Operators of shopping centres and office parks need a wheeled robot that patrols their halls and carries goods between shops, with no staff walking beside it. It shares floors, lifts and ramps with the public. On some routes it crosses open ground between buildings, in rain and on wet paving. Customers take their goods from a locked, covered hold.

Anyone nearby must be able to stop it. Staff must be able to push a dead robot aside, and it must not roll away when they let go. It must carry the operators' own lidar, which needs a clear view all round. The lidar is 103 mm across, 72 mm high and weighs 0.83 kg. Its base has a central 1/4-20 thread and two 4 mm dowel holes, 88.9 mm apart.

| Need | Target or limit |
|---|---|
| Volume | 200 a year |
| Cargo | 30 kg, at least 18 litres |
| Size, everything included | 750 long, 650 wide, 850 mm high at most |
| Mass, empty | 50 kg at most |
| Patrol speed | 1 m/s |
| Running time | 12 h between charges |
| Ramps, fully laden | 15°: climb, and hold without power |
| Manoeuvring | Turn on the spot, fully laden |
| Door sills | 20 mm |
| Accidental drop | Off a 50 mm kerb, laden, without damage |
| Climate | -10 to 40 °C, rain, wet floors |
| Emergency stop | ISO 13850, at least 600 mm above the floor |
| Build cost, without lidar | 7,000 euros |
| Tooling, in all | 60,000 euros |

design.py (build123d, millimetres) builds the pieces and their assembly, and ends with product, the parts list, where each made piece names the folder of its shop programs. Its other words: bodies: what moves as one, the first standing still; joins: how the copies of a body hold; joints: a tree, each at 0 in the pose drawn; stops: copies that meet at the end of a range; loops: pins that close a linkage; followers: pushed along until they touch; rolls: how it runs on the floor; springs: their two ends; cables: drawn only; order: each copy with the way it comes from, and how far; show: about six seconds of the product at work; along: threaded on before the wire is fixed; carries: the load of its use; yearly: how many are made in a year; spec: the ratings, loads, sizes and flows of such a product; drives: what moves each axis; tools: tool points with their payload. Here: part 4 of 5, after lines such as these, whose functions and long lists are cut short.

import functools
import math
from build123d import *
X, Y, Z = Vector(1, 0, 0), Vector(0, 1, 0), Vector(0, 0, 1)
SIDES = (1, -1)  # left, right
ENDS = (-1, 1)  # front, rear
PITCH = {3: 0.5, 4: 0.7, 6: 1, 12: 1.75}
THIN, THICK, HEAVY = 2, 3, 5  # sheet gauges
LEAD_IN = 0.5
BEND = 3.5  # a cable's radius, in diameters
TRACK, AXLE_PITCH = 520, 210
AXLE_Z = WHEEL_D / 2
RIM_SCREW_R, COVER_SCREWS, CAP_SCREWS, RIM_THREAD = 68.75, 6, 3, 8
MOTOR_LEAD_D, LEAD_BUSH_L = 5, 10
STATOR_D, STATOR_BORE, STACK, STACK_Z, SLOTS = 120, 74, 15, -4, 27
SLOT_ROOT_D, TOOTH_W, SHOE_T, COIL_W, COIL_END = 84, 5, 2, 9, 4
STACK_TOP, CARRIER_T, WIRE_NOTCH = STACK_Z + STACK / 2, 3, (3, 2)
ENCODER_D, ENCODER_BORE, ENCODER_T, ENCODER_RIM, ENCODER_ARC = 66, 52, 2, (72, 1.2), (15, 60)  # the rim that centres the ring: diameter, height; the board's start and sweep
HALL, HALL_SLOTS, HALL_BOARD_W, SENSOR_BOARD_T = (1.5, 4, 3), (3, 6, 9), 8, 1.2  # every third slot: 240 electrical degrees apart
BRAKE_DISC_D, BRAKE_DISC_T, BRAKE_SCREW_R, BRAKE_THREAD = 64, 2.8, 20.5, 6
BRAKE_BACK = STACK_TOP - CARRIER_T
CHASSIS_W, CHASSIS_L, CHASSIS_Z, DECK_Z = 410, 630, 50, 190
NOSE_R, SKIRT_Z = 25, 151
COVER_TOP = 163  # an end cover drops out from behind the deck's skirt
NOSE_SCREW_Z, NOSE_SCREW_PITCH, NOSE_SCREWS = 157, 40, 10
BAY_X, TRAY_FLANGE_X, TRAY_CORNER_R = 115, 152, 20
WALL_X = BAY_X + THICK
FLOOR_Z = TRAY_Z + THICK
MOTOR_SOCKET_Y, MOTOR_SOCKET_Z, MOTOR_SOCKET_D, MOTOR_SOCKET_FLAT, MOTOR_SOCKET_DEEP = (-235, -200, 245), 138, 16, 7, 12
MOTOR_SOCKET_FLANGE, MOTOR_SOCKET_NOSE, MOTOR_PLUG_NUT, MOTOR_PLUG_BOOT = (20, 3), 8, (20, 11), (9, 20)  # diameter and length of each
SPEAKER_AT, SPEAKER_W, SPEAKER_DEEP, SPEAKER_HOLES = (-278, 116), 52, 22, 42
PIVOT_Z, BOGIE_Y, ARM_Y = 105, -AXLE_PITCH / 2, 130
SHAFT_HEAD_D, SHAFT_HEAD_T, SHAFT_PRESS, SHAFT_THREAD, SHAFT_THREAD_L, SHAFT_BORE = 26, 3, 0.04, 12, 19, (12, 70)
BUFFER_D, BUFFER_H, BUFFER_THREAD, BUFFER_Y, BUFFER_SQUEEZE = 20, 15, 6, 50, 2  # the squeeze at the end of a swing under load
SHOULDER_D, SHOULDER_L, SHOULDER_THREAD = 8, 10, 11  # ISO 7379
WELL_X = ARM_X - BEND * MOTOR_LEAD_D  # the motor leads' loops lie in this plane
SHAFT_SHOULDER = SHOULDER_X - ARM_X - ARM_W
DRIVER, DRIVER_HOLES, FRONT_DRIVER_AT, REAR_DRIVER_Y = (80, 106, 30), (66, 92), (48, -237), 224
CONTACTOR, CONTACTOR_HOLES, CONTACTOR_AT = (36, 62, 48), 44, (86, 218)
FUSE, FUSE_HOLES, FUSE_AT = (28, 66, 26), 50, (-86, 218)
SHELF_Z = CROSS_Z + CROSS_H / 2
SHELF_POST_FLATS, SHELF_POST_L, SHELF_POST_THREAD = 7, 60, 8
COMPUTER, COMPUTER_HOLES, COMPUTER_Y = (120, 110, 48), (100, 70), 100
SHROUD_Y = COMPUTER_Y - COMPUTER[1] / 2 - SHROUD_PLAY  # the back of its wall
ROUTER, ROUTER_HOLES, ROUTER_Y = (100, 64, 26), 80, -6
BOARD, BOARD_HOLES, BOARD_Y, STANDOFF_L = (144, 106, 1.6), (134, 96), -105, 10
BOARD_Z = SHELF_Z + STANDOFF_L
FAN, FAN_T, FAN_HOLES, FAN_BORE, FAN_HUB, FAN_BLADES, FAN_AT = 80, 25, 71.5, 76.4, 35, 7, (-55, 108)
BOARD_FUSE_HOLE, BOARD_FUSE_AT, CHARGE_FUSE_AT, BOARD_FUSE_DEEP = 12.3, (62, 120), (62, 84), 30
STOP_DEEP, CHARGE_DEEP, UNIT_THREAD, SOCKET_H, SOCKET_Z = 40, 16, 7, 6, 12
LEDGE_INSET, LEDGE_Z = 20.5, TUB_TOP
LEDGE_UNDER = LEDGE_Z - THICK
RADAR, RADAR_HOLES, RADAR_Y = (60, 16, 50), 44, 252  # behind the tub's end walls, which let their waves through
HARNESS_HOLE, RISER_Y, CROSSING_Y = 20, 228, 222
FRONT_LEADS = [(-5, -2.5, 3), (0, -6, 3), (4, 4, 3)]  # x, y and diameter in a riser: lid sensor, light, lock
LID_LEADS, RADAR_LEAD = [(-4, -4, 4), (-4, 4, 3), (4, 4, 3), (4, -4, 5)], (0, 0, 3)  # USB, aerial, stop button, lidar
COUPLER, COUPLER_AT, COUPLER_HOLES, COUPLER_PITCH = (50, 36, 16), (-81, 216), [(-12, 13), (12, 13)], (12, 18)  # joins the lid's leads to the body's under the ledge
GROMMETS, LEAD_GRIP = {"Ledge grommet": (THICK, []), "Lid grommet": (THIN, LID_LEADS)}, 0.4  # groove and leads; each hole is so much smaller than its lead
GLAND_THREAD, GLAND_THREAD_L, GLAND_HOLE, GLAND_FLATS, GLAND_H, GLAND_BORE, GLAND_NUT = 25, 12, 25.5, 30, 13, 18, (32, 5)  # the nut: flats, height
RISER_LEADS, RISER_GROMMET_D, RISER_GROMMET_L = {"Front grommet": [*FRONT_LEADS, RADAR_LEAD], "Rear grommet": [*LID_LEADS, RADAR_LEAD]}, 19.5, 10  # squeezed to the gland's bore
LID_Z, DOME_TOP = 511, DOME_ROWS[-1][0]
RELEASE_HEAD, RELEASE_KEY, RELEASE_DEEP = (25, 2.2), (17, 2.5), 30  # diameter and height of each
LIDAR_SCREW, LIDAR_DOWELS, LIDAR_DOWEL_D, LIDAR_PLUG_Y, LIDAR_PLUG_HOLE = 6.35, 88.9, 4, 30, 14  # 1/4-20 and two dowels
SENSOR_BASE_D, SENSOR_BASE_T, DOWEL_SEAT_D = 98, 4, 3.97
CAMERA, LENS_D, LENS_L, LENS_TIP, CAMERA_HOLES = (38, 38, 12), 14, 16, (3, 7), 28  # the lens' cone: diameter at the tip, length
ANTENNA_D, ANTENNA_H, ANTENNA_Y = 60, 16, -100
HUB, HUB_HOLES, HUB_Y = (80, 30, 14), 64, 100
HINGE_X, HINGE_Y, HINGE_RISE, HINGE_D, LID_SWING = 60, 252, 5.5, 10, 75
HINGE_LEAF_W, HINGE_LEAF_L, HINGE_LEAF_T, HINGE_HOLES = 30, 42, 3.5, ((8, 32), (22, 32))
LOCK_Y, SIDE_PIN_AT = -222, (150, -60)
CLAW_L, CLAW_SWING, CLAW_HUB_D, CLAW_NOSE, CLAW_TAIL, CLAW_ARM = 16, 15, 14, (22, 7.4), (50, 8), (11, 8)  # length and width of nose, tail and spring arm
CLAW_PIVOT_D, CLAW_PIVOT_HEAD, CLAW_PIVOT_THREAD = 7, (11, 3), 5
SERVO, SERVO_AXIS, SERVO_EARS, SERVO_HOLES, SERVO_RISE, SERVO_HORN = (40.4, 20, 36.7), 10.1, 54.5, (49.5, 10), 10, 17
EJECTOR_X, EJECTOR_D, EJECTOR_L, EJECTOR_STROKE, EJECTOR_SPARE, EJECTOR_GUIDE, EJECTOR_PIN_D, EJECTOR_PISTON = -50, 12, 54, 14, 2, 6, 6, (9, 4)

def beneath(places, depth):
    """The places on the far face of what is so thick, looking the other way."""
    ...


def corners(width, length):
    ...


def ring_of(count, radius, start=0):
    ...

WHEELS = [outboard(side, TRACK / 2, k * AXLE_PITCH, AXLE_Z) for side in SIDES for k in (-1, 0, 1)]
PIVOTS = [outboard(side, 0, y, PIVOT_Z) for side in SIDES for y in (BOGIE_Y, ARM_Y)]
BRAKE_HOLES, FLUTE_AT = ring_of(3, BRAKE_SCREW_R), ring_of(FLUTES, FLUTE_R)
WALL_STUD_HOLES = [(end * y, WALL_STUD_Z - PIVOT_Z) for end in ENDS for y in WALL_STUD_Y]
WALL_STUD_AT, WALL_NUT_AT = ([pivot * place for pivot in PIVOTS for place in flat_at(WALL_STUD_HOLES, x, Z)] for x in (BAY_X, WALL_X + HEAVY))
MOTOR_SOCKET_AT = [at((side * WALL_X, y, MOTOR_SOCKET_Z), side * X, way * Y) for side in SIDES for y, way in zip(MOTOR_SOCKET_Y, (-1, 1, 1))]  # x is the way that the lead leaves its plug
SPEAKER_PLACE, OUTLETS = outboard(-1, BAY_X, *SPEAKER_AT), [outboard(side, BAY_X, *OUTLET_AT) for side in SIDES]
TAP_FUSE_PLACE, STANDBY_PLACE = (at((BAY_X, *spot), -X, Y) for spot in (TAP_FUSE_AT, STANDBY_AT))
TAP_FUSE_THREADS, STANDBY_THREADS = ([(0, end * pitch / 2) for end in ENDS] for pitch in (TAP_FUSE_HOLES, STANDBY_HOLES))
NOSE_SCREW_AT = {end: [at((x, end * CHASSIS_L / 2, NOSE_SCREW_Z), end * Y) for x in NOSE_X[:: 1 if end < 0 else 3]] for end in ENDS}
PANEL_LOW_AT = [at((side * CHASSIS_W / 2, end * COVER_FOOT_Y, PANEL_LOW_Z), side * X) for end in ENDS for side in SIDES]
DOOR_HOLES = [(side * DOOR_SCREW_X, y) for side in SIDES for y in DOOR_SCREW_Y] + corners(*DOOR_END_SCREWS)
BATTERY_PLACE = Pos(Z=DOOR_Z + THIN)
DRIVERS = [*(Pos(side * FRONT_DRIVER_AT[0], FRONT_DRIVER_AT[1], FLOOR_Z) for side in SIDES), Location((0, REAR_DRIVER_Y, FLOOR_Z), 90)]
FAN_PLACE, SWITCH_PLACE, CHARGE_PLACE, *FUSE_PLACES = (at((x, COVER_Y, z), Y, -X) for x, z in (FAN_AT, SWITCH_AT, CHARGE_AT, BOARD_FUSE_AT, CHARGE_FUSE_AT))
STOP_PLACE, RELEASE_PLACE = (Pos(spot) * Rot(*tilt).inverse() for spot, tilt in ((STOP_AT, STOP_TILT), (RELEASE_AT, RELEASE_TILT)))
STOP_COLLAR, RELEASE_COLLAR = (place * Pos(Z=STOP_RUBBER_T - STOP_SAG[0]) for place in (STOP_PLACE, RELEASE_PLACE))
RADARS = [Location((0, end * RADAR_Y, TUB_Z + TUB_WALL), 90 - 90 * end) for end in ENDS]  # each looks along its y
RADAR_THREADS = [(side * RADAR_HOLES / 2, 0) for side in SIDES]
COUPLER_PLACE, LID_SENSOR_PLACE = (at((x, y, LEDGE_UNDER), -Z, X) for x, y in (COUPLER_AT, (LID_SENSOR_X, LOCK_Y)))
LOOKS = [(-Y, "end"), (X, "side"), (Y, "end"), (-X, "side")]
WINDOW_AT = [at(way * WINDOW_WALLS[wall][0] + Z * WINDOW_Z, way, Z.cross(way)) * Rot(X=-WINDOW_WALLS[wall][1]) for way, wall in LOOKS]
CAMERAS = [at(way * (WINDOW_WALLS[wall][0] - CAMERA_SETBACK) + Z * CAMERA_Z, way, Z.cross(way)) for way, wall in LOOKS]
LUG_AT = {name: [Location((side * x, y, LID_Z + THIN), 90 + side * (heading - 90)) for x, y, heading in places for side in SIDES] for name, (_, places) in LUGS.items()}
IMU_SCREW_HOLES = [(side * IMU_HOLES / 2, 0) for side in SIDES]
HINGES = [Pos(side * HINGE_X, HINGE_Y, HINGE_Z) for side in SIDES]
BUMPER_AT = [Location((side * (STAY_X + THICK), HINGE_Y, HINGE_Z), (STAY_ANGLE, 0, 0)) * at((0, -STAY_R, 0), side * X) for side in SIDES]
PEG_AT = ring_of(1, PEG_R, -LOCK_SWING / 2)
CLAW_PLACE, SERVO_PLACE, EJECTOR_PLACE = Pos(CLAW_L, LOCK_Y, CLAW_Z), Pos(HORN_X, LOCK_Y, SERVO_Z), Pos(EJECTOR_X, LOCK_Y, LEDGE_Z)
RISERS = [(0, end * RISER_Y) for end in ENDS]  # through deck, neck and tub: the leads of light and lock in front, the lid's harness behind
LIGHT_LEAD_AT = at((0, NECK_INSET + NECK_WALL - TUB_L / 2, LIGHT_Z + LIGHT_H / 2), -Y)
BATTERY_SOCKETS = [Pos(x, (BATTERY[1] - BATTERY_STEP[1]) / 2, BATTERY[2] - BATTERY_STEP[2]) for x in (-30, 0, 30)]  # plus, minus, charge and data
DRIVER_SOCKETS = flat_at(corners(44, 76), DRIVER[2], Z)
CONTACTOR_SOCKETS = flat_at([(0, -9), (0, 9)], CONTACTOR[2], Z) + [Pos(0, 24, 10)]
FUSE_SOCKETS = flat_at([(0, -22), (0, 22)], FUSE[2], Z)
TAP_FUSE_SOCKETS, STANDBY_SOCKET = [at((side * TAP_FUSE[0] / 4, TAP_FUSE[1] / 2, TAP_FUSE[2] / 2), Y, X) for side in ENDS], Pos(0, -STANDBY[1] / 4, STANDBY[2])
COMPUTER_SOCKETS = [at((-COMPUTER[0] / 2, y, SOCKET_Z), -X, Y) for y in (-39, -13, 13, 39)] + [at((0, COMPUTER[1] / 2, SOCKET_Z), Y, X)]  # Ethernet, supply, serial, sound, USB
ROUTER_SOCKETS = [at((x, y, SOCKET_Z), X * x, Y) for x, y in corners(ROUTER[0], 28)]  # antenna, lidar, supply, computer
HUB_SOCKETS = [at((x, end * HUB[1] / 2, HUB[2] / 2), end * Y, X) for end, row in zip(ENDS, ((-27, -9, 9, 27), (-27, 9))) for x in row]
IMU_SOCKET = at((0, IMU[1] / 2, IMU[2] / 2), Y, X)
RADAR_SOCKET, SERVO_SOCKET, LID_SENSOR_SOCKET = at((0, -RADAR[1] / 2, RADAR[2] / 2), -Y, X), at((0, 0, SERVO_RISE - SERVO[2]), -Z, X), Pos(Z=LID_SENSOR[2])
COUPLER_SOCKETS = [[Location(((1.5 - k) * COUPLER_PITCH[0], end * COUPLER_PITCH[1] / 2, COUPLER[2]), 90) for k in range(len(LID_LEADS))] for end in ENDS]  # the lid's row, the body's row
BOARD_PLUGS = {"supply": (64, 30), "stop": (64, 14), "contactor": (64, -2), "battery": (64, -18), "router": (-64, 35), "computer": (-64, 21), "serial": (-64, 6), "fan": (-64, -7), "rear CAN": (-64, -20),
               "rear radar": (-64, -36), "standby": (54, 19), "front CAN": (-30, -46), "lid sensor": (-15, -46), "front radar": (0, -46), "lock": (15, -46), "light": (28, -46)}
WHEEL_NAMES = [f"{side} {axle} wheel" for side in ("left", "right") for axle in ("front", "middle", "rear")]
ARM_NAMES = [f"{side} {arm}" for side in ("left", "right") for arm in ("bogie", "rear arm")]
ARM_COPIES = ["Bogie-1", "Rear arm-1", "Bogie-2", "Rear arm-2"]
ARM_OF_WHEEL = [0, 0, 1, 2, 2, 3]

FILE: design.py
SIDE_NAMES = ["left", "right"]
SHEET, BAR = "aluminium 5052-H32", "aluminium 6061-T6"
BLACK, BRIGHT = "#101216 gloss paint", "aluminium"
LIDAR = "lidar with spin motor, 16 lines, 103 x 72, 12 V 8 W"
STATOR = "wound stator 120 x 15, 27 slots, 36 V 150 W, 0.8 N m/A"
BRAKE = "slim spring-applied brake 4 N m, 73 x 17.5, 24 V, 12 W to release and 1.2 W to hold"
MOTOR_POLES = "M16, keyed, IP67, 3 poles of 15 A and 9 of 1 A"
COUPLING = (MOTOR_SOCKET_FLANGE[1], MOTOR_SOCKET_FLANGE[1] + MOTOR_SOCKET_NOSE)
DAMPER = "coil-over spring damper, 110 mm eye to eye, stroke 33, 7.7 N/mm, free length 82"
HINGE = "one-way torque hinge 60 mm, 2 N m closing, 0.2 N m opening"
LOCK_SERVO = "hobby servo standard 60 g, digital, metal gears, 5 V, 2.9 N m"
EJECTOR = "long-stroke spring plunger M12 x 54, stroke 16, 20 to 24 N"
COOLING_FAN = "axial fan with brushless motor, 80 x 80 x 25, 12 V 2 W"


def some(piece, count, group=0):
    """The names of one group of a piece's copies."""
    return [f"{piece}-{group * count + k + 1}" for k in range(count)]


def each(group, *pieces):
    """The names of one group of copies of several pieces, each given by its name or as (name, count)."""
    return [name for piece in pieces for name in some(*((piece, 1) if isinstance(piece, str) else piece), group)]


def made(name, material, finish, **more):
    return {name: {"folder": name.lower().replace(" ", "_"), "material": material, "finish": finish, **more}}


def standard(kind, *names, **more):
    return {name: {"bought": kind, **more} for name in names}


def unit(name, kind, material, finish, grams, threads=(), **more):
    return {name: {"bought": kind, "material": material, "finish": finish, "grams": grams, **({"threads": list(threads)} if threads else {}), **more}}


def thread(d, points, start, end, male=False, pitch=None):
    return [{"male": male, "d": d, "pitch": pitch or PITCH[d], "from": [x, y, start], "to": [x, y, end]} for x, y in points]

def put(names, way=Z, travel=40):
    return {"put": [names] if isinstance(names, str) else names, "from": list(way), "travel": travel}


def first(*names):
    return {"put": list(names)}


def built(name, steps, way, travel):
    """A group that is built aside and then put in."""
    return [{"group": name, "steps": steps}, put("@" + name, way, travel)]


def screwed(piece, places, start=0, travel=25):
    """Steps that bring a piece's copies in along their own axes, those that look the same way together."""
    ways = {}
    for k, place in enumerate(places):
        ways.setdefault(tuple(round(v, 3) + 0.0 for v in place.z_axis.direction), []).append(f"{piece}-{start + k + 1}")
    return [put(names, way, travel) for way, names in ways.items()]


def joined(how, owner, names):
    return [[name, owner, how] for name in names]


def hinge(name, on, point, axis=X, **more):
    return {"name": name, "type": "hinge", "on": on, "moves": name, "at": list(point), "axis": list(axis), **more}


def pivot_steps(k):
    """Bracket, housing and bushes on the wall; then the arm with its shaft, and the lock nut from inside."""
    out, name = PIVOTS[k].z_axis.direction, ARM_NAMES[k]
    bracket = [first(*each(k, "Stop bracket")), put(some("Buffer", 2, k), -Z), put(some("Buffer screw", 2, k))]
    housing = [first(*each(k, "Pivot housing")), put(each(2 * k, "Pivot bush"), -out, 25), put(each(2 * k + 1, "Pivot bush"), out, 25), put(each(k, "V-ring"), out, 15)]
    arm = [first(ARM_COPIES[k]), put(each(k, "Pivot shaft"), out, 110), put(each(k, "Thrust washer"), -out, 80)]
    if k % 2:
        arm += [put(each(k // 2, "Damper body", "Damper rod", "Damper spring"), -out), put(each(k // 2, "Horn shoulder screw"), -out)]
    return [*built(f"{name} bracket", bracket, out, 60), *built(f"{name} housing", housing, out, 90), put(some("Housing screw", 4, k), -out, 25), put(some("Wall nut", len(WALL_STUD_HOLES), k), out, 25),
            *built(name, arm, out, 110), put(each(k, "Pivot washer"), -out, 30), put(each(k, "Pivot nut"), -out, 30)]


def wheel_steps(k):
    """One motor wheel, built on the bench and clamped into its arm. The cover goes onto the bare stator by hand, turned a little, while a 24 V bench supply frees the brake:
    so the hub has found the disc's lobes, which the axle's circlip proves by going in, before the cup hides them and any screw pulls."""
    out, name = WHEELS[k].z_axis.direction, WHEEL_NAMES[k]
    core = [first(*each(k, "Stator core", "Stator winding")), put(each(k, "Hall board"), -out), put(each(k, "Brake body", "Brake disc"), -out), put(some("Brake screw", 3, k), out, 15), put(each(k, "Encoder head"), out)]
    cover = [first(*each(k, "Motor cover")), put(each(k, "Cover bearing outer", "Cover bearing inner"), out), put(each(k, "Hub circlip"), out, 20), put(each(k, "Cover O-ring"), out)]
    stator = [first(*each(k, "Axle")), put(each(k, "Slot grommet"), Z, 15), put(each(k, "Lead bush"), -out, 15), put(each(k, "Stator key"), -Z), *built(f"{name} core", core, out, 50),
              *built(f"{name} cover", cover, -out, 110), put(each(k, "Axle circlip"), -out, 90), put(each(k, "Lip seal"), -out, 90), put(each(k, "Wave washer"), out, 20)]
    wheel = [first(*each(k, "Motor cup")), put(each(k, "Cup bearing outer", "Cup bearing inner"), -out, 50), put(each(k, "Encoder ring"), -out), put(each(k, "Magnet ring"), -out), put(each(k, "Tyre"), -out, 60),
             *built(f"{name} stator", stator, -out, 60), put(some("Motor cover screw", COVER_SCREWS, k), -out, 20),
             put(each(k, "Wheel cap"), out), put(some("Wheel cap screw", CAP_SCREWS, k), out, 20)]
    return [*built(name, wheel, out, 90), put(each(k, "Axle clamp"), -Z), put(some("Clamp screw", 4, k), -Z, 30)]


def camera_steps(k):
    way = LOOKS[k][0]
    steps = [first(*each(k, "Camera bracket")), put(some("Bracket nut", 2, k), Z, 10), put(each(k, "Camera"), way), put(some("Camera screw", 2, k), -way, 15)]
    return built(f"camera {k + 1}", steps, Z, 40)


def cover_steps(group, end):
    """The foot seal and the clinch nuts of one end cover."""
    return [put(each(group, "Foot seal"), -end * Y, 30), put(some("Nose nut", NOSE_SCREWS + len(NOSE_SCREW_AT[1]))[NOSE_SCREWS * group : NOSE_SCREWS * (group + 1)], -end * Y, 10), *screwed("Cover nut", beneath(PANEL_LOW_AT[2 * group : 2 * group + 2], 0), 2 * group, 10)]


def tucked(name, steps, end):
    """An end cover comes in low, and is pushed up behind the deck's skirt."""
    return [{"group": name, "steps": steps}, {"put": ["@" + name], "path": [[0, 0, SKIRT_Z - COVER_TOP - 0.5], [0, end * 60, 0]]}]


LOCK_STEPS = [first("Lock bracket-1"), put(some("Servo nut", 4), -Z, 10), put(["Servo case-1", "Servo horn-1"], Z, 60), put(some("Servo screw", 4), Z, 25),
              put("Claw screw-1", Z, 15)]
CLAW_STEPS = [{"group": "claw", "steps": [first("Lock claw-1"), put("Claw pin-1", -Z, 15)]}, {**put("@claw", -Z, 20), "turn": {"at": list(CLAW_PLACE.position), "axis": list(Z), "angle": CLAW_SWING}},
              put("Claw pivot-1", -Z, 15), put("Claw spring-1", -Z, 15)]
STOP_WAY, RELEASE_WAY = STOP_PLACE.z_axis.direction, RELEASE_PLACE.z_axis.direction
STOP_STEPS = [put("Stop ring-1", STOP_WAY, 15), put("Stop button-1", STOP_WAY, 50), put("Stop washer-1", -STOP_WAY), put("Switch nut-1", -STOP_WAY),
              put("Stop washer-3", RELEASE_WAY, 15), put("Release button-1", RELEASE_WAY, 50), put("Stop washer-2", -RELEASE_WAY), put("Switch nut-3", -RELEASE_WAY)]
LUG_COPIES = [copy for name, places in LUG_AT.items() for copy in some(name, len(places))]
DOME_STEPS = [first("Dome-1"), put(LUG_COPIES, -Z, 25), put(some("Lug insert", 8), -Z, 15), *screwed("Camera window", WINDOW_AT, travel=15), *STOP_STEPS,
              put(some("Lid pillar", 4), -Z), *built("sensor base", [first("Sensor base-1"), put(["Lidar dowel-1", "Diamond pin-1"], -Z, 15)], Z, 20),
              put(some("Sensor base screw", 4), Z, 25), put(each(0, "Lidar base", "Lidar window", "Lidar cap", "Lidar rotor")), put("Lidar screw-1", -Z, 160)]
STAY_COPIES = ["Lid stay-1", "Right lid stay-1"]
LID_STEPS = [first("Lid plate-1"), put(some("Stay stud", 4), -Z, 15), put("Lid grommet-1", Z, 10),
             *(step for k, side in enumerate(SIDES) for step in [{"group": f"stay {k + 1}", "steps": [first(STAY_COPIES[k]), put(each(k, "Bumper nut"), -side * X, 10)]},
                                                                 {"put": [f"@stay {k + 1}"], "path": [[0, 0, 11], [side * 45, 0, 0]]}]), put(some("Stay nut", 4), Z, 15),
             *(put(each(k, "Hinge fixed leaf", "Hinge moving leaf"), -Z) for k in range(2)), put(some("Moving leaf screw", 4), Z, 15),
             put([*some("Lid pin", 3), "Lid magnet-1"], -Z), put(some("Pin screw", 3), Z, 15), *(step for k in range(4) for step in camera_steps(k)), put(some("Bracket screw", 8), -Z, 15),
             put(["Inertial unit-1", "USB hub-1", "Antenna-1"]), put(each(0, ("Inertial unit screw", 2), ("Hub screw", 2)), -Z, 15), *built("dome", DOME_STEPS, Z, 100), put(each(0, ("Pillar screw", 4), ("Lug screw", 8)), -Z, 20)]
TOP_STEPS = [first("Ledge-1"), put("Ledge grommet-1", Z, 10), put(some("Lock nut", 3), Z, 10), put(some("Ledge pin", 2), -Z, 15), put("Lid seal-1"), put(["Tub gasket-1", "Lid sensor-1", "Harness coupler-1"], -Z), put(some("Coupler screw", 2), Z, 15),
             put(["Ejector case-1", "Ejector pin-1"], Z, 60), put("Ejector nut-1", -Z, 60),
             {"group": "lid", "steps": LID_STEPS}, {**put("@lid"), "turn": {"at": list(HINGES[0].position), "axis": list(-X), "angle": 88}},
             put(some("Fixed leaf screw", 4), -Z, 15), *screwed("Stay bumper", BUMPER_AT, travel=15), *screwed("Bumper screw", BUMPER_AT, travel=15),
             *CLAW_STEPS, *built("lock", LOCK_STEPS, -Z, 40), put(some("Lock screw", 2), -Z, 15)]

# ---- Cables

RED, DARK, GREY = "red rubber", "black rubber", "grey rubber"
POWER_D, BRANCH_D, SIGNAL_D, WIRE_D = 5, 4, 3, 1.5
POWER_X, POWER_Z = 89, 135  # the trunk runs along the battery's left side
UNDER_DECK, OVER_BOARD, LANE_X, LANE_Y = 170, 200, 91.5, 172  # the light leads rise through the deck side by side, and pass the shroud one above another
NOTCH_X, NOTCH_Y = 87, 70  # the shelf's leads pass through the shroud's notches, and run straight from here on
LID_LANE_X, LID_LANE = 48, LID_Z + 26  # and in the lid beside the hub, at this height
BOW_Z = 430  # the lid's leads hang in a U under the ledge, which pays out 36 mm as it opens
LOOP_X, LOOP_Y, LOOP_TOP, LOOP_LOW = 105, 204, 370, 320  # the service loops between tub and liner pay out 250 mm: the top lifts clear before its plugs are drawn
SENSOR_RISER, LIGHT_RISER, LOCK_RISER = ((x, y - RISER_Y) for x, y, _ in FRONT_LEADS)


def cable(d, finish, *corners):
    """A lead that runs straight from corner to corner and bends round each; a corner is a point of the chassis, or (body, point)."""
    bodies, points = zip(*((c[0], Vector(c[1])) if isinstance(c, tuple) and isinstance(c[0], str) else ("chassis", Vector(c)) for c in corners))
    ways = [(b - a).normalized() for a, b in zip(points, points[1:])]
    through = [(bodies[0], points[0], ways[0])]
    for body, point, before, after in zip(bodies[1:], points[1:], ways, ways[1:]):
        tangent = BEND * d * math.tan(math.radians(before.get_angle(after)) / 2)
        through += [(body, point - before * tangent, before), (body, point + after * tangent, after)]
    through.append((bodies[-1], points[-1], ways[-1]))
    kept = [b for a, b in zip([None, *through], through) if a is None or (b[1] - a[1]).length > 0.5]
    return {"d": d, "finish": finish, "through": [[body, [round(v, 2) for v in point], [round(v, 4) for v in way]] for body, point, way in kept]}


def on(body, *points):
    return [(body, point) for point in points]


def out_of(socket, run, aside=0, rise=SOCKET_H - 1):
    """A lead's end in a socket, and its first corner."""
    return [(socket * Pos(aside, 0, rise + along)).position for along in (0, run)]


def into(socket, run, aside=0, rise=SOCKET_H - 1):
    return out_of(socket, run, aside, rise)[::-1]


def onto_board(name, z, aside=0):
    x, y = BOARD_PLUGS[name]
    return [(x, BOARD_Y + y + aside, z), (x, BOARD_Y + y + aside, BOARD_Z + BOARD[2])]


def from_rear(start, name, lane, aside=0):
    """The way from corners in the rear of the bay, up through the deck, along a side lane and onto the board."""
    x, low, high = math.copysign(LANE_X + 3 * (lane - 1), BOARD_PLUGS[name][0]), UNDER_DECK + 4 - 4 * lane, OVER_BOARD + 4 * lane
    down, beside = onto_board(name, high, aside), math.copysign(LANE_X, x)
    return [*start, (start[-1].X, start[-1].Y, low), (x, LANE_Y, low), (x, LANE_Y, high), (beside, LANE_Y - 35, high), (beside, down[0][1], high), *down]


def from_front(name, riser=None, low=UNDER_DECK, aside=0):
    """The way from the front of the bay, or down the front riser at that place, up through the deck and onto the board."""
    rise = [(BOARD_PLUGS[name][0] + aside, -LANE_Y - 6, z) for z in (low, OVER_BOARD + aside)]
    return [*([(*riser, low)] if riser else []), *rise, *onto_board(name, OVER_BOARD + aside, aside)]


def from_ledge(socket, name, riser, lane):
    """The way from a socket under the front of the ledge, round a service loop to the far side, and down the riser to the board."""
    start, top, low = out_of(socket, 0)[0], LOOP_TOP + 8 * lane, LOOP_LOW - 20
    far = (-math.copysign(LOOP_X + 15, start.X), LOCK_Y - 8 * lane)
    return [start, (start.X, start.Y, top), (*far, top), (*far, low), (*riser, low), *from_front(name, riser)]


def from_coupler(k, depth):
    """The body's half of one of the lid's leads: from the coupler round its service loop, and down the rear riser to that height."""
    (x, y, _), start = LID_LEADS[k], out_of(COUPLER_PLACE * COUPLER_SOCKETS[1][k], 0)[0]
    far, top, low = (LOOP_X, LOOP_Y + 7 * k), LOOP_TOP - 8 * k, LOOP_LOW - 8 * k
    return [start, (start.X, start.Y, top), (*far, top), (*far, low), (x, RISER_Y + y, low), Vector(x, RISER_Y + y, depth)]


def to_lid(k, aside, spread=0):
    """The lid's half: from the coupler through its bow, across the hinge, and aside past the rear camera."""
    (x, y, _), start, bow = LID_LEADS[k], out_of(COUPLER_PLACE * COUPLER_SOCKETS[0][k], 0)[0], BOW_Z - 8 * k
    return [start, (start.X, start.Y, bow), (x, CROSSING_Y + y, bow), (x, CROSSING_Y + y, LEDGE_UNDER),
            *on("lid", (x, CROSSING_Y + y, LID_LANE + spread), (aside, CROSSING_Y - 8, LID_LANE + spread))]


def motor_leads(k):
    """Phases, brake, Hall sensors and encoder in one jacket: out of the axle and round a loop in the well to its plug; then from the socket's back down to the driver."""
    side, axle, arm, plug = SIDES[k // 3], k % 3, ARM_NAMES[ARM_OF_WHEEL[k]], MOTOR_SOCKET_AT[k]
    y, wall_y = (axle - 1) * AXLE_PITCH, MOTOR_SOCKET_Y[axle]
    inside = [(WHEELS[k] * Pos(0, v, w)).position for v, w in ((STATOR_BORE / 2 - LEAD_IN, STACK_TOP), (0, STACK_TOP), (0, WELL_X - TRACK / 2))]
    far = wall_y + math.copysign(45, y) if y else BOGIE_Y / 2
    loop = [(side * WELL_X, far if y else far + 10, AXLE_Z), (side * WELL_X, far if y else far - 10, MOTOR_SOCKET_Z), (plug * Pos(MOTOR_PLUG_BOOT[1], 0, WELL_X - WALL_X)).position]
    socket = min((driver * place for driver in DRIVERS for place in DRIVER_SOCKETS), key=lambda s: (s.position - Vector(side * BAY_X, wall_y + (axle - 1) * 30, FLOOR_Z)).length)
    down = into(socket, MOTOR_SOCKET_Z - socket.position.Z - SOCKET_H + 1)
    back = out_of(beneath([plug], MOTOR_SOCKET_DEEP)[0], 22, 0, 0)[: 2 if abs(down[0].Y - wall_y) > 5 else 1]
    return [cable(MOTOR_LEAD_D, DARK, *on(arm, *inside), *loop), cable(MOTOR_LEAD_D, DARK, *back, *down)]


def stator_wires(k):
    """The cores that fan out from the jacket's end: to the coils, the encoder, the Hall board and the brake."""
    end, notch, over, under = STATOR_BORE / 2 - 1, (STATOR_BORE + WIRE_D) / 2, STACK_TOP + 1, STACK_TOP - STACK - COIL_END - 0.8
    runs = [[(0, end, over + 1), (0, SLOT_ROOT_D / 2 + LEAD_IN, over + 1)],
            [(0, end, over), (*ring_of(1, end, sum(ENCODER_ARC))[0], over)],
            [(0, notch, STACK_TOP), (0, notch, under), (0, STATOR_D / 2 - HALL_BOARD_W, under)],
            [(-2, end, STACK_TOP), (-2, end - 2, BRAKE_BACK)]]
    return [cable(WIRE_D, GREY, *on(ARM_NAMES[ARM_OF_WHEEL[k]], *((WHEELS[k] * Pos(corner)).position for corner in run))) for run in runs]


PLUS, MINUS, CHARGE = (BATTERY_PLACE * place for place in BATTERY_SOCKETS)
FUSE_IN, FUSE_OUT = (Pos(*FUSE_AT, FLOOR_Z) * place for place in FUSE_SOCKETS)
DRIVES_OUT, DRIVES_IN, COIL = (Pos(*CONTACTOR_AT, FLOOR_Z) * place for place in CONTACTOR_SOCKETS)
TAP_IN, TAP_OUT = (TAP_FUSE_PLACE * place for place in TAP_FUSE_SOCKETS)
(LEFT_CAN, LEFT_POWER), (RIGHT_CAN, RIGHT_POWER), (REAR_POWER, REAR_CAN) = ([driver * place for place in DRIVER_SOCKETS[start : start + 2]] for driver, start in zip(DRIVERS, (2, 0, 2)))
ETHERNET, COMPUTER_SUPPLY, SERIAL, SOUND, USB = (Pos(0, COMPUTER_Y, SHELF_Z + THIN) * place for place in COMPUTER_SOCKETS)
AERIAL, LIDAR_PORT, ROUTER_SUPPLY, UPLINK = (Pos(0, ROUTER_Y, SHELF_Z + THIN) * place for place in ROUTER_SOCKETS)
HUB_PORTS = [Pos(0, HUB_Y, LID_Z + THIN) * place for place in HUB_SOCKETS]
SWITCH_BACK, STOP_BACK, CHARGE_BACK = beneath([SWITCH_PLACE, STOP_COLLAR], STOP_DEEP) + beneath([CHARGE_PLACE], CHARGE_DEEP)
BOARD_FUSE_BACK, CHARGE_FUSE_BACK, RELEASE_BACK = beneath(FUSE_PLACES, BOARD_FUSE_DEEP) + beneath([RELEASE_COLLAR], RELEASE_DEEP)
FRONT_RADAR, REAR_RADAR = (out_of(radar * RADAR_SOCKET, RADAR_Y - RADAR[1] / 2 - SOCKET_H + 1 - RISER_Y) for radar in RADARS)
FAN_BACK = beneath([FAN_PLACE * Pos(FAN / 2 - 13, FAN / 2 - 4)], THIN + FAN_T)[0]
SPEAKER_BACK = beneath([SPEAKER_PLACE], SPEAKER_DEEP - SOCKET_H)[0]
SHELF_LEAD_Z = SHELF_Z + THIN + SOCKET_Z
UPPER_LEAD_Z = SHELF_LEAD_Z + 4.2  # the second lead in each of the shroud's notches
SOCKET_X, PORT_X = (case[0] / 2 + SOCKET_H - 1 for case in (COMPUTER, ROUTER))  # where their leads end

POWER_CABLES = [  # the battery's leads lie in bights, so that it can be lowered 100 mm and unplugged under the floor
    cable(POWER_D, RED, *out_of(PLUS, 26), (-22, 230, 125), (-66, 230, 125), *into(FUSE_IN, 39)),
    cable(POWER_D, RED, *out_of(FUSE_OUT, 34), *into(SWITCH_BACK, 33, 5, 0)),
    cable(POWER_D, RED, *out_of(SWITCH_BACK, 38, -5, 0), (46, 227, 155), *into(DRIVES_IN, 47)),
    cable(BRANCH_D, RED, *out_of(DRIVES_OUT, 22, -2), *into(REAR_POWER * Pos(0, -2), 40, 5.5)),
    cable(POWER_D, DARK, *out_of(MINUS, 22), (-10, 230, 121), (30, 234, 112), *into(REAR_POWER * Pos(0, 2), 20, 0)),
    cable(POWER_D, RED, *out_of(DRIVES_OUT, 27, 2), (POWER_X + 3, 178, POWER_Z + 1), (POWER_X, 140, POWER_Z), (POWER_X, -176, POWER_Z), *into(LEFT_POWER, 45, 0.5)),
    cable(POWER_D, DARK, *out_of(REAR_POWER * Pos(0, -1.5), 37, -5.5), (POWER_X + 2, 178, POWER_Z - 8), (POWER_X, 120, POWER_Z - 6), (POWER_X, -166, POWER_Z - 6), *into(LEFT_POWER, 37, 5.5)),
    cable(BRANCH_D, RED, *out_of(LEFT_POWER, 26, -3.5), *into(RIGHT_POWER, 26, -4)),
    cable(BRANCH_D, DARK, *out_of(LEFT_POWER, 19, -7), *into(RIGHT_POWER, 19, 4)),
    cable(SIGNAL_D, RED, *out_of(CHARGE_BACK, 27, -3, 0), *into(CHARGE_FUSE_BACK, 13, 3, 0)),
    cable(SIGNAL_D, RED, *out_of(CHARGE_FUSE_BACK, 95, 0, 0), (62, 178, 116), *into(CHARGE, 17, 5)),
    cable(BRANCH_D, DARK, *out_of(CHARGE_BACK, 12, 3, 0), (12, 255, 100), (55, 222, 100), (52, 175, 122), *into(CHARGE, 24)),
    cable(SIGNAL_D, RED, *out_of(SWITCH_BACK * Pos(0, 5), 14, -5, 0), *into(BOARD_FUSE_BACK, 22, 3, 0)),
    cable(SIGNAL_D, RED, *from_rear(out_of(BOARD_FUSE_BACK, 12, -3, 0), "supply", 0, -2)),
    cable(SIGNAL_D, DARK, *from_rear(out_of(REAR_POWER * Pos(0, 2.5), 0, -5.5)[:1], "supply", 1, 2)),
]
SIGNAL_CABLES = [
    cable(SIGNAL_D, GREY, *from_rear([*out_of(CHARGE, 32, -5), Vector(5, 215, 131), Vector(30, 215, 140)], "battery", 4)),
    cable(SIGNAL_D, RED, *out_of(DRIVES_OUT * Pos(3.5, 2.5), 10), *into(TAP_IN, 10)),
    cable(WIRE_D, RED, *out_of(TAP_OUT, 10), *into(COIL, 46, 3)),
    *(cable(WIRE_D, finish, *out_of(STANDBY_PLACE * STANDBY_SOCKET, 26 - aside, aside), *from_front("standby", aside=aside)) for finish, aside in ((RED, -2.5), (GREY, 0), (DARK, 2.5))),  # plus, charger, minus
    cable(SIGNAL_D, GREY, *from_rear(REAR_RADAR, "rear radar", 4)),
    cable(SIGNAL_D, GREY, *FRONT_RADAR, *from_front("front radar", RISERS[0], UNDER_DECK + 4)),
    cable(SIGNAL_D, GREY, *from_rear([*out_of(COIL, 40), COIL.position + (-8, -5, 65)], "contactor", 3)),
    cable(SIGNAL_D, DARK, *from_rear(out_of(FAN_BACK, 16, 0, 0), "fan", 2)),
    cable(SIGNAL_D, GREY, *from_rear(out_of(REAR_CAN, 0)[:1], "rear CAN", 3)),
    cable(SIGNAL_D, GREY, *out_of(RIGHT_CAN, 80, -4), *from_front("front CAN")),
    cable(SIGNAL_D, GREY, *out_of(RIGHT_CAN, 20, 4), *into(LEFT_CAN, 20)),
    *(cable(SIGNAL_D, DARK, *out_of(socket, LANE_X - SOCKET_X), (-LANE_X, socket.position.Y - 28, z), (-LANE_X, BOARD_Y + BOARD_PLUGS[name][1], z), *onto_board(name, z))
      for socket, name, z in ((COMPUTER_SUPPLY, "computer", OVER_BOARD), (SERIAL, "serial", OVER_BOARD + 4))),
    cable(SIGNAL_D, DARK, *out_of(ROUTER_SUPPLY, 20), (-75, -22, OVER_BOARD + 6), *onto_board("router", OVER_BOARD + 6)),
    cable(BRANCH_D, GREY, *out_of(UPLINK, NOTCH_X - PORT_X), *into(ETHERNET, NOTCH_X - SOCKET_X)),
    cable(SIGNAL_D, DARK, *out_of(SPEAKER_BACK, 14), (-80, SPEAKER_AT[0], UNDER_DECK), (-NOTCH_X, -170, UPPER_LEAD_Z), (-NOTCH_X, SHROUD_Y + 10, UPPER_LEAD_Z), (-72, 90, UPPER_LEAD_Z + 5), *into(SOUND, 18)),
    cable(SIGNAL_D, DARK, (LIGHT_LEAD_AT * Pos(Z=1.8)).position, (*LIGHT_RISER, LIGHT_LEAD_AT.position.Z), *from_front("light", LIGHT_RISER, UNDER_DECK - 6)),
    cable(SIGNAL_D, DARK, *from_ledge(SERVO_PLACE * SERVO_SOCKET, "lock", LOCK_RISER, 0)),
    cable(SIGNAL_D, GREY, *from_ledge(LID_SENSOR_PLACE * LID_SENSOR_SOCKET, "lid sensor", SENSOR_RISER, 1)),
]
LID_CABLES = [
    cable(POWER_D, DARK, *from_coupler(3, UNDER_DECK - 8), (65, 175, SHELF_LEAD_Z), (NOTCH_X, NOTCH_Y, SHELF_LEAD_Z), *into(LIDAR_PORT, NOTCH_X - PORT_X)),
    cable(POWER_D, DARK, *to_lid(3, LID_LANE_X),
          *on("lid", (LID_LANE_X, HUB_Y, LID_LANE + 20), (0, LIDAR_PLUG_Y + 6, 600), (0, LIDAR_PLUG_Y, 640), (0, LIDAR_PLUG_Y, DOME_TOP + SENSOR_BASE_T + 2))),
    cable(SIGNAL_D, GREY, *from_rear(from_coupler(2, DECK_Z), "stop", 2)),
    cable(SIGNAL_D, GREY, *to_lid(2, LID_LANE_X + 28, 9), *on("lid", (LID_LANE_X + 28, 165, LID_LANE + 20), *into(STOP_BACK, 16, 0, 0))),
    cable(SIGNAL_D, GREY, *on("lid", *out_of(STOP_BACK, 45, -6, 0), *into(RELEASE_BACK, 55, 0, 0))),
    cable(SIGNAL_D, DARK, *from_coupler(1, UNDER_DECK - 17), *((x, y, UPPER_LEAD_Z) for x, y in ((72, 186), (70, 140), (NOTCH_X, NOTCH_Y), (NOTCH_X, ROUTER_Y + 10))), *into(AERIAL, NOTCH_X - PORT_X)),
    cable(SIGNAL_D, DARK, *to_lid(1, -LID_LANE_X - 8, 9),
          *on("lid", (-LID_LANE_X - 8, ANTENNA_Y, LID_Z + 8), (-ANTENNA_D / 2, ANTENNA_Y, LID_Z + 8))),
    cable(BRANCH_D, GREY, *from_coupler(0, UNDER_DECK - 8), *into(USB, 20)),
    cable(BRANCH_D, GREY, *to_lid(0, -LID_LANE_X), *on("lid", (-LID_LANE_X, 170, LID_LANE), *into(HUB_PORTS[4], 20))),
    cable(SIGNAL_D, GREY, *on("lid", *out_of(Pos(Z=LID_Z + THIN) * IMU_SOCKET, 15), *into(HUB_PORTS[2], 15))),
    *(cable(SIGNAL_D, GREY, *on("lid", *out_of(beneath([camera], 0)[0], run, 0, 0), *into(HUB_PORTS[port], 25))) for camera, port, run in zip(CAMERAS, (1, 3, 5, 0), (150, 40, 25, 40))),
]


product = {
    "name": "Six-wheeled patrol and delivery robot",
    "yearly": 200,
    "pieces": {
        **made("Tray", SHEET, BLACK), **made("Deck", SHEET, BLACK), **made("Front cover", SHEET, BLACK), **made("Rear cover", SHEET, BLACK),
        **made("Side panel", "ABS", "#101216 gloss plastic"), **made("Cross member", BAR, BRIGHT), **made("Stop bracket", SHEET, BLACK),
        **made("Pivot housing", BAR, BRIGHT), **made("Pivot shaft", "alloy steel 42CrMo4", "zinc steel", threads=thread(SHAFT_THREAD, [(0, 0)], SHAFT_SHOULDER - 5, SHAFT_SHOULDER - SHAFT_THREAD_L, True)),
        **made("Pivot washer", "stainless steel 304", "stainless steel"), **made("Thrust washer", "stainless steel 304", "stainless steel"), **made("Damper post", BAR, BRIGHT),
        **made("Bogie", BAR, "black anodised aluminium"), **made("Rear arm", BAR, "black anodised aluminium"), **made("Axle clamp", SHEET, "black anodised aluminium"),
        **made("Axle", "steel C45", "blackened steel"),  # zinc plated and passivated black
        **made("Motor cup", "aluminium A356", "#16181c paint"), **made("Motor cover", "aluminium A356", "#16181c paint"),
        **made("Tyre", "rubber NR", "#17181b rubber"), **made("Wheel cap", "ASA", "#16181c plastic"),
        **made("Battery door", SHEET, BLACK), **made("Well seal", "foam", "black foam"), **made("Service plate", SHEET, BRIGHT), **made("Battery cradle", SHEET, BRIGHT), **made("Battery pad", "foam", "dark grey foam"), **made("Air filter", "foam", "black foam"),
        **made("Door gasket", "foam", "black foam"), **made("Air baffle", "foam", "black foam"), **made("Fan filter", "foam", "black foam"), **made("Fan hood", "ASA", "#101216 plastic"), **made("Hood gasket", "rubber EPDM", "black rubber"),
        **made("Electronics shelf", SHEET, BRIGHT), **made("Fin shroud", "ASA", "#101216 plastic"), **made("Power board", "FR4", "green"),
        **made("Neck", "ABS", "#101216 gloss plastic"), **made("Tub", "HDPE", "#f2f2f2 gloss plastic"), **made("Post", BAR, BRIGHT),
        **made("Liner", "foam", "grey foam"),  # expanded polypropylene, steam-moulded from beads
        **made("Ledge", SHEET, BLACK), **made("Lid seal", "foam", "black foam"), **made("Lock bracket", SHEET, BRIGHT), **made("Lock claw", "stainless steel 304", "stainless steel"),
        **made("Lid plate", SHEET, BLACK), **made("Lid stay", SHEET, BRIGHT), **made("Right lid stay", SHEET, BRIGHT), **made("Lid pin", "stainless steel 303", "stainless steel"), **made("Lid pillar", BAR, BRIGHT), **made("Camera bracket", SHEET, BRIGHT),
        **made("Dome", "PC-ABS", "#07090f gloss plastic"), **made("End lug", "ABS", "black plastic"), **made("Side lug", "ABS", "black plastic"),
        **made("Camera window", "acrylic", "#030407 gloss plastic"), **made("Sensor base", SHEET, "black anodised aluminium"),
        # Every screw, stud and post without a lock nut is fitted with medium thread locker
        **standard("ISO7380 M3x5", "Moving leaf screw"), **standard("ISO7380 M3x6", "Board screw", "Pin screw", "Bracket screw", "Fixed leaf screw"), **standard("ISO4762 M3x5", "Claw screw"),
        **standard("ISO7380 M3x8", "Speaker screw", "Servo screw", "Camera screw", "Inertial unit screw", "Hub screw", "Radar screw", "Coupler screw", "Brake screw", "Wall screw", "Shroud screw"),
        **standard("ISO7380 M3x6", "Nose screw", finish="blackened steel"), **standard("ISO7380 M3x8", "Wheel cap screw", finish="blackened steel"),
        **standard("ISO7380 M3x10", "Motor cover screw", finish="blackened steel"),
        **standard("ISO7380 M4x8", "Driver screw", "Switchgear screw", "Unit screw", "Cover screw", "Service screw", "Lock screw", "Lug screw"),
        **standard("ISO7380 M4x12", "Deck screw", "Pillar screw"), **standard("ISO7380 M4x10", "Bumper screw", "Door screw"), **standard("ISO7380 M4x10", "Panel screw", finish="blackened steel"),
        **standard("ISO7380 M4x35", "Fan screw", finish="blackened steel"), **standard("ISO7380 M4x25", "Hood screw", finish="blackened steel"), **standard("ISO10642 M4x16", "Sensor base screw"),
        **standard("ISO7380 M6x16", "Cross member screw", "Housing screw", "Damper post screw"),
        **unit("Ledge screw", "tamper-resistant button screw M6 x 16, pin in the socket", "stainless steel", "blackened steel", 4.6, thread(6, [(0, 0)], 0, -16, True)),
        **standard("ISO4762 M6x20", "Clamp screw", finish="blackened steel"),  # tightened to 2.2 N m
        **standard("CLINCH M3", "Nose nut", "Servo nut", "Bracket nut", "Shroud nut"), **standard("CLINCH M4", "Tray nut", "Door nut", "Cover nut", "Deck nut", "Lock nut", "Bumper nut", "Hood nut"),
        **standard("STUD M6x15", "Post stud"), **standard("STUD M6x18", "Wall stud"), **standard("STUD M4x12", "Stay stud"), **standard("INSERT M4x8", "Lug insert"), **standard("STANDOFF M3x10", "Board standoff"),
        **standard("ISO10511 M4", "Fan nut", "Stay nut"), **standard("ISO7040 M6", "Wall nut"), **standard("ISO7380 M6x10", "Buffer screw"), **standard("ISO7040 M12", "Pivot nut"), **standard("ISO4035 M12", "Ejector nut"),
        **standard("BEARING 6202", "Cup bearing outer", "Cup bearing inner"),
        **standard("BEARING 6203", "Cover bearing outer", "Cover bearing inner"),  # all bearings are sealed, with clearance C3
        **standard("ORING 128x1.5", "Cover O-ring"), **standard("ISO2338 4x8", "Lidar dowel"), **standard("MAGNET 6x3", "Lid magnet"),
        **unit("Gland nut", "hex lock nut M16x1.5, 19 across flats, 2.8 high", "PA6", "black plastic", 1, thread(16, [(0, 0)], 0, 2.8, pitch=1.5)),
        **unit("Motor socket", f"panel socket, {MOTOR_POLES}", "PA6", "black plastic", 7,
               thread(MOTOR_SOCKET_D, [(0, 0)], 0, -MOTOR_SOCKET_DEEP, True, 1.5) + thread(MOTOR_SOCKET_D, [(0, 0)], *COUPLING, True, 1)),
        **unit("Motor plug", f"angled cable plug, {MOTOR_POLES}", "PA6", "black plastic", 11, thread(MOTOR_SOCKET_D, [(0, 0)], *COUPLING, pitch=1)),
        **unit("Switch nut", "hex lock nut M22x1.5, 26 across flats, 4 high", "PA6", "grey plastic", 2, thread(22, [(0, 0)], 0, 4, pitch=1.5)),
        **unit("Socket nut", "hex lock nut M16x1, 19 across flats, 2.5 high", "brass", "nickel", 2, thread(16, [(0, 0)], 0, 2.5, pitch=1)),
        **unit("Fuse nut", "hex lock nut M12x1, 15 across flats, 2.5 high", "PA6", "black plastic", 0.3, thread(12, [(0, 0)], 0, 2.5, pitch=1)),
        **unit("Shelf post", "male-female hexagon standoff M4 x 60 + 8, 7 across flats, steel", "steel", "zinc steel", 20,
               thread(4, [(0, 0)], 0, -SHELF_POST_THREAD, True) + thread(4, [(0, 0)], SHELF_POST_L, SHELF_POST_L - SHELF_POST_THREAD)),
        **unit("Hub circlip", "bore circlip DIN 472 40 x 1.75", "spring steel", "blackened steel", 5, flexible=True), **unit("Axle circlip", "shaft circlip DIN 471 17 x 1", "spring steel", "blackened steel", 0.83, flexible=True),
        **unit("Pivot bush", "flanged composite bush 20 x 23 x 16.5, flange 30", "mild steel strip with sintered bronze and PTFE lining", "tin-plated steel", 15.8),
        **unit("V-ring", "V-ring seal VA 32, nbr", "rubber NBR", "black rubber", 2.3),
        **unit("Buffer", "rubber buffer 20 x 15, M6 tapped steel plate", "rubber", "black rubber", 11, thread(6, [(0, 0)], 0, BUFFER_THREAD)),

        **{name: entry for name in ("Post shoulder screw", "Horn shoulder screw")
           for entry in unit(name, "shoulder screw 8 x 10, M6, ISO 7379, 12.9", "alloy steel 12.9", "blackened steel", 11, thread(6, [(0, 0)], 0, -SHOULDER_THREAD, True)).values()},
        **unit("Lidar screw", "socket cap screw 1/4-20 x 7/16", "stainless steel", "stainless steel", 6, thread(LIDAR_SCREW, [(0, 0)], 0, -11.1, True, 1.27)),
        **unit("Diamond pin", "diamond locating pin, shank 4 x 4, head 3.96 x 4, hardened stainless steel", "stainless steel", "stainless steel", 0.65),
        **unit("Damper body", DAMPER, "aluminium", "black anodised aluminium", 28), **unit("Damper rod", DAMPER, "steel", "chrome", 26),
        **unit("Damper spring", DAMPER, "spring steel", "red paint", 26),
        **unit("Stator key", "parallel key DIN6885 A 6 x 6 x 14, steel C45", "steel C45", "bright steel", 3.6),
        **unit("Stator core", STATOR, "electrical steel", "dark grey steel", 440), **unit("Stator winding", STATOR, "copper", "copper", 190),
        **unit("Magnet ring", "outer rotor ring 131 x 16 with 30 neodymium magnets 10 x 2, N42SH", "steel", "nickel", 220),
        **unit("Encoder ring", "magnetic pole ring 66 x 52 x 2", "hard ferrite", "black ferrite", 9),
        **unit("Encoder head", "magnetic encoder head, 1024 lines, 5 V", "FR4", "green plastic", 3), **unit("Hall board", "commutation board with three Hall latches, 5 V", "FR4", "green plastic", 2),
        **unit("Brake body", BRAKE, "steel", "zinc steel", 320, thread(3, BRAKE_HOLES, BRAKE_BACK, BRAKE_BACK - BRAKE_THREAD)), **unit("Brake disc", BRAKE, "phenolic laminate", "brown plastic", 7),
        **unit("Wave washer", "wave spring washer 15.2 x 20 x 0.3, free height 1.6, 60 N at 0.7", "spring steel", "bright steel", 0.3),
        **unit("Lip seal", "rotary shaft seal 17 x 30 x 7, type A, nbr", "rubber", "black rubber", 7.4),
        **unit("Slot grommet", "oval grommet 15 x 7", "silicone", "black rubber", 0.2), **unit("Lead bush", "cable sealing bush 4.6 x 8 x 10 for a 5 mm lead", "silicone", "black rubber", 0.4),
        **{name: unit(name, f"{f'split {len(leads)}-lead' if leads else 'open'} rubber grommet for a 20 mm hole, {grip} mm groove", "rubber", "black rubber", 2)[name] for name, (grip, leads) in GROMMETS.items()},
        **{name: unit(name, f"slit {len(leads)}-lead sealing insert 19.5 x 10 for an M25 gland", "rubber", "black rubber", 2.5)[name] for name, leads in RISER_LEADS.items()},
        **unit("Riser gland", "split cable gland M25 x 1.5 with its sealing ring, IP68", "PA6", "grey plastic", 10, thread(GLAND_THREAD, [(0, 0)], 0, -GLAND_THREAD_L, True, 1.5)),
        **unit("Riser nut", "hex lock nut M25x1.5, 32 across flats, 5 high", "PA6", "grey plastic", 2.3, thread(GLAND_THREAD, [(0, 0)], 0, GLAND_NUT[1], pitch=1.5)),
        **unit("Tub gasket", "self-adhesive soft EPDM foam tape 9 x 15", "foam", "black foam", 20), **unit("Foot seal", "self-adhesive EPDM foam tape 8 x 3", "foam", "black foam", 0.7),
        **unit("Socket cap", "rubber dust cap for a 16 mm socket", "rubber", "black rubber", 2),
        **unit("Stay bumper", "nylon spacer 4.3 x 12 x 4", "PA6", "black plastic", 0.5), **unit("Door spacer", "aluminium spacer 4.3 x 8 x 2", "aluminium", BRIGHT, 0.2),
        **unit("Drain valve", "snap-in duckbill drain grommet for a 6 mm hole, 2 mm groove", "silicone", "black rubber", 0.1),
        **unit("Stop ring", "yellow backing ring 22.3 x 45 x 1.5 for an emergency stop", "rubber", "yellow rubber", 2.3), **unit("Stop washer", "rubber washer 22.3 x 30 x 1.5", "rubber", "black rubber", 0.6),
        **unit("Claw pivot", "low-head shoulder screw 7 x 3.2, M4", "stainless steel", "stainless steel", 3.6, thread(4, [(0, 0)], 0, -CLAW_PIVOT_THREAD, True)),
        **unit("Claw pin", "grooved pin with neck 3 x 8, DIN 1469 C", "steel", "zinc steel", 0.4), **unit("Ledge pin", "grooved pin with neck 3 x 12, DIN 1469 C", "steel", "zinc steel", 0.6),
        **unit("Claw spring", "extension spring 0.5 x 4.5, free length 18.5, 0.39 N/mm", "stainless spring steel 301", "stainless steel", 0.5, flexible=True),
        **unit("Battery", "lithium-ion battery 36 V 40 Ah, 80 cells 21700 of 5 Ah, 60 A, with protection board, thermistor, SMBus and a charge port behind a blocking diode", "plastic", "blue plastic", 6700),
        **unit("Motor driver", "dual brushless motor driver, 36 V, 2 x 15 A, CAN, enable input, two 24 V brake outputs with a release input that needs no other supply", "aluminium", "black anodised aluminium", 240, thread(4, corners(*DRIVER_HOLES), 0, UNIT_THREAD)),
        **unit("Contactor", "DC contactor 48 V 100 A with auxiliary contact, coil 12 V 3 W", "plastic", "grey plastic", 130, thread(4, [(0, end * CONTACTOR_HOLES / 2) for end in ENDS], 0, UNIT_THREAD)),
        **unit("Fuse holder", "fuse holder with MIDI fuse 58 V 50 A", "plastic", "red plastic", 45, thread(4, [(0, end * FUSE_HOLES / 2) for end in ENDS], 0, UNIT_THREAD)),
        **unit("Tap fuse", "blade fuse holder with mini fuse 58 V 2 A, breaking 1000 A", "PA6", "black plastic", 10, thread(3, TAP_FUSE_THREADS, 0, UNIT_THREAD)),
        **unit("Standby battery", "lithium-ion standby battery 24 V 0.8 Ah, 5 A, with protection board, thermistor and a 5 W charger for 19 V", "plastic", "blue plastic", 180, thread(3, STANDBY_THREADS, 0, UNIT_THREAD)),
        **unit("Release button", "panel push button 22 mm, momentary, flush, 5 A, panels to 8 mm, IP67 to the panel", "stainless steel", "stainless steel", 34, thread(22, [(0, 0)], 0, -16, True, 1.5)),
        **unit("Board fuse", "panel fuse holder 12 mm with 5 x 20 fuse, 125 V DC 5 A slow, IP67 to the panel", "PA6", "black plastic", 6, thread(12, [(0, 0)], 0, -10, True, 1)),
        **unit("Charge fuse", "panel fuse holder 12 mm with 5 x 20 fuse, 125 V DC 10 A, IP67 to the panel", "PA6", "black plastic", 6, thread(12, [(0, 0)], 0, -10, True, 1)),
        **unit("Computer", "embedded computer with heat sink, 19 V 30 W", "aluminium", "dark grey paint", 520, thread(4, corners(*COMPUTER_HOLES), 0, UNIT_THREAD)),
        **unit("Router", "5G router with satellite receiver and a powered Ethernet port, 12 V 6 W", "aluminium", "grey paint", 170, thread(4, [(side * ROUTER_HOLES / 2, 0) for side in SIDES], 0, UNIT_THREAD)),
        **unit("Speaker", "sealed loudspeaker 52 x 52, 8 ohm, 5 W", "plastic", "black plastic", 65, thread(3, corners(SPEAKER_HOLES, SPEAKER_HOLES), 0, UNIT_THREAD)),
        **unit("Fan frame", COOLING_FAN, "PBT-GF30", "black plastic", 44), **unit("Fan rotor", COOLING_FAN, "PBT-GF30", "dark grey plastic", 30),
        **unit("Stop button", "one-piece emergency stop button, hole 22, head 40, twist release, two NC contacts, panels to 6 mm, IP67 to the panel", "PA6", "red plastic", 55, thread(22, [(0, 0)], 0, -13, True, 1.5)),
        **unit("Main switch", "rotary battery switch 22 mm with removable key, 48 V 75 A, IP67 to the panel", "PA6", "black plastic", 50, thread(22, [(0, 0)], 0, -13, True, 1.5)),
        **unit("Charge socket", "charging socket 16 mm, 4 touch-proof female contacts, 42 V 10 A, IP67 to the panel", "zinc", "nickel", 13, thread(16, [(0, 0)], 0, -10, True, 1)),
        **unit("Light strip", "opal LED light strip 8 x 15, blue-white, 12 V 6 W", "PVC", "#e4f0ff light", 70),
        **unit("Lid sensor", "linear Hall sensor, 5 V", "ABS", "black plastic", 3),
        **unit("Radar", "60 GHz radar sensor, 120 x 120 degrees, 0.1 to 10 m, CAN, 12 V 2 W", "PBT-GF30", "black plastic", 40, thread(3, RADAR_THREADS, 0, UNIT_THREAD)),
        **unit("Harness coupler", "feed-through coupler block, keyed: USB, coaxial, 5 poles and Ethernet", "PA6", "grey plastic", 28, thread(3, COUPLER_HOLES, 0, UNIT_THREAD)),
        **unit("Servo case", LOCK_SERVO, "PA6-GF30", "black plastic", 56), **unit("Servo horn", LOCK_SERVO, "aluminium", BRIGHT, 4, thread(3, PEG_AT, SERVO_HORN, SERVO_HORN - 4)),
        **unit("Ejector case", EJECTOR, "steel", "zinc steel", 36, thread(EJECTOR_D, [(0, 0)], 0, -EJECTOR_L, True)), **unit("Ejector pin", EJECTOR, "acetal (POM)", "black plastic", 2),
        **unit("Hinge fixed leaf", HINGE, "steel", "blackened steel", 52, thread(3, [(x, -y) for x, y in HINGE_HOLES], -HINGE_RISE, HINGE_LEAF_T - HINGE_RISE)),
        **unit("Hinge moving leaf", HINGE, "steel", "blackened steel", 45, thread(3, [(-x, -y) for x, y in HINGE_HOLES], LID_Z - LEDGE_Z - HINGE_RISE, LID_Z - LEDGE_Z - HINGE_RISE - HINGE_LEAF_T)),
        **unit("Camera", "USB camera 38 x 38 with M12 lens, 5 V 1 W", "ABS", "black plastic", 28, thread(3, corners(CAMERA_HOLES, CAMERA_HOLES)[::3], 0, UNIT_THREAD)),
        **unit("Inertial unit", "inertial measurement unit, USB, 5 V", "aluminium", "orange paint", 20, thread(3, IMU_SCREW_HOLES, 0, UNIT_THREAD)),
        **unit("USB hub", "USB hub, 5 ports, 5 V", "aluminium", "dark grey paint", 45, thread(3, [(side * HUB_HOLES / 2, 0) for side in SIDES], 0, UNIT_THREAD)),
        **unit("Antenna", "self-adhesive satellite and 5G antenna, 60 mm", "ABS", "black plastic", 55),
        **unit("Lidar base", LIDAR, "aluminium", BRIGHT, 270, thread(LIDAR_SCREW, [(0, 0)], 0, 9, pitch=1.27)), **unit("Lidar rotor", LIDAR, "aluminium", "dark grey paint", 360),
        **unit("Lidar window", LIDAR, "PC", "#0c1c3c gloss plastic", 30), **unit("Lidar cap", LIDAR, "aluminium", BRIGHT, 170),
    },
    "bodies": {
        "chassis": ["Tray-1"],
        **{name: [ARM_COPIES[k], *each(k, "Pivot shaft", "Pivot washer", "Pivot nut", "Thrust washer"), *each(k // 2, "Horn shoulder screw") * (k % 2),
                  *(copy for wheel, arm in enumerate(ARM_OF_WHEEL) if arm == k
                    for copy in each(wheel, "Axle", "Slot grommet", "Lead bush", "Stator key", "Stator core", "Stator winding", "Encoder head", "Hall board", "Brake body", ("Brake screw", 3), "Wave washer",
                                     "Cup bearing inner", "Cover bearing inner", "Axle circlip", "Axle clamp", ("Clamp screw", 4)))]
           for k, name in enumerate(ARM_NAMES)},
        **{name: each(k, "Motor cup", "Motor cover", "Magnet ring", "Encoder ring", "Brake disc", "Cup bearing outer", "Cover bearing outer", "Hub circlip", "Lip seal", "Cover O-ring", "Tyre", "Wheel cap",
                      ("Motor cover screw", COVER_SCREWS), ("Wheel cap screw", CAP_SCREWS)) for k, name in enumerate(WHEEL_NAMES)},
        **{f"{side} damper": each(k, "Damper body", "Damper spring") for k, side in enumerate(SIDE_NAMES)},
        **{f"{side} damper rod": each(k, "Damper rod") for k, side in enumerate(SIDE_NAMES)},
        "lid": each(0, "Lid plate", "Lid grommet", "Lid stay", "Right lid stay", ("Stay stud", 4), ("Stay nut", 4), ("Stay bumper", 2), ("Bumper nut", 2), ("Bumper screw", 2), "Dome", "Lid magnet", "Inertial unit", "USB hub", ("Hub screw", 2), "Antenna", "Sensor base", "Lidar base", "Lidar window", "Lidar cap", "Lidar screw", ("Hinge moving leaf", 2), ("Moving leaf screw", 4),
                    ("Lid pin", 3), ("Pin screw", 3), ("Camera bracket", 4), ("Bracket nut", 8), ("Bracket screw", 8), ("Camera", 4), ("Camera screw", 8), ("Inertial unit screw", 2),
                    ("Lid pillar", 4), ("Pillar screw", 4), ("Camera window", 4), ("Sensor base screw", 4), "Lidar dowel", "Diamond pin", ("End lug", 4), ("Side lug", 4), ("Lug insert", 8), ("Lug screw", 8),
                    "Stop button", "Stop ring", "Release button", ("Stop washer", 3), "Switch nut") + ["Switch nut-3"],
        "ejector": ["Ejector pin-1"],
        "lidar": ["Lidar rotor-1"],
        "lock": each(0, "Servo horn", "Claw screw"),
        "claw": each(0, "Lock claw", "Claw pin"),
        "fan": ["Fan rotor-1"],
    },
    "joins": [
        *joined("press", "Tray-1", each(0, ("Post stud", 4), ("Wall stud", len(WALL_STUD_AT)), ("Tray nut", 10), ("Door nut", len(DOOR_HOLES)))), ["Socket cap-1", "Charge socket-1", "press"],
        *joined("press", "Front cover-1", some("Nose nut", NOSE_SCREWS) + some("Cover nut", 2)), *joined("press", "Rear cover-1", some("Nose nut", NOSE_SCREWS + len(NOSE_SCREW_AT[1]))[NOSE_SCREWS:] + some("Cover nut", 2, 1) + some("Hood nut", 2)),
        *joined("press", "Deck-1", some("Deck nut", 8)), *joined("press", "Electronics shelf-1", each(0, ("Board standoff", 4), ("Shroud nut", 2))),
        *joined("press", "Lock bracket-1", some("Servo nut", 4)), *joined("press", "Ledge-1", each(0, ("Lock nut", 3), ("Ledge pin", 2))), ["Claw pin-1", "Lock claw-1", "press"],
        *joined("press", "Sensor base-1", ["Lidar dowel-1", "Diamond pin-1"]), *joined("press", "Lid plate-1", some("Stay stud", 4)), *([nut, stay, "press"] for nut, stay in zip(some("Bumper nut", 2), STAY_COPIES)),
        *(join for k in range(4) for join in [*joined("press", f"Camera bracket-{k + 1}", some("Bracket nut", 2, k)), [*each(k, "Camera window"), "Dome-1", "glue"], [*each(k, "Pivot shaft"), ARM_COPIES[k], "press"],
                                              *joined("press", f"Pivot housing-{k + 1}", [*some("Pivot bush", 2, k), *each(k, "V-ring")]), [*each(k, "Thrust washer"), ARM_COPIES[k], "glue"]]),
        *([*each(k, a, b), how] for k in range(6) for a, b, how in [
            ("Stator core", "Axle", "glue"), ("Slot grommet", "Axle", "glue"), ("Lead bush", "Axle", "glue"), ("Encoder head", "Stator core", "glue"), ("Hall board", "Stator winding", "glue"),
            ("Cup bearing outer", "Motor cup", "press"), ("Magnet ring", "Motor cup", "glue"), ("Encoder ring", "Motor cup", "glue"), ("Tyre", "Motor cup", "press"),
            ("Cover bearing outer", "Motor cover", "press"), ("Lip seal", "Motor cover", "press"), ("Hub circlip", "Motor cover", "snap"), ("Axle circlip", "Axle", "snap")]),
        *([*each(k, "Battery pad", "Cross member"), "glue"] for k in range(2)),
        *joined("glue", "Dome-1", LUG_COPIES), *([f"Lug insert-{k + 1}", lug, "press"] for k, lug in enumerate(LUG_COPIES)),  # the inserts are set hot
        ["Neck-1", "Deck-1", "glue"], ["Sensor base-1", "Dome-1", "glue"],  # beds of sealant; their screws hold them
        *joined("glue", "Tray-1", each(0, ("Motor driver", 3), "Contactor", "Fuse holder")),  # heat-conducting silicone seals their screw holes in the floor
        *joined("glue", "Battery door-1", each(0, "Battery cradle", "Door gasket")), *joined("press", "Door gasket-1", some("Door spacer", len(DOOR_HOLES))), ["Drain valve-1", "Battery door-1", "snap"],
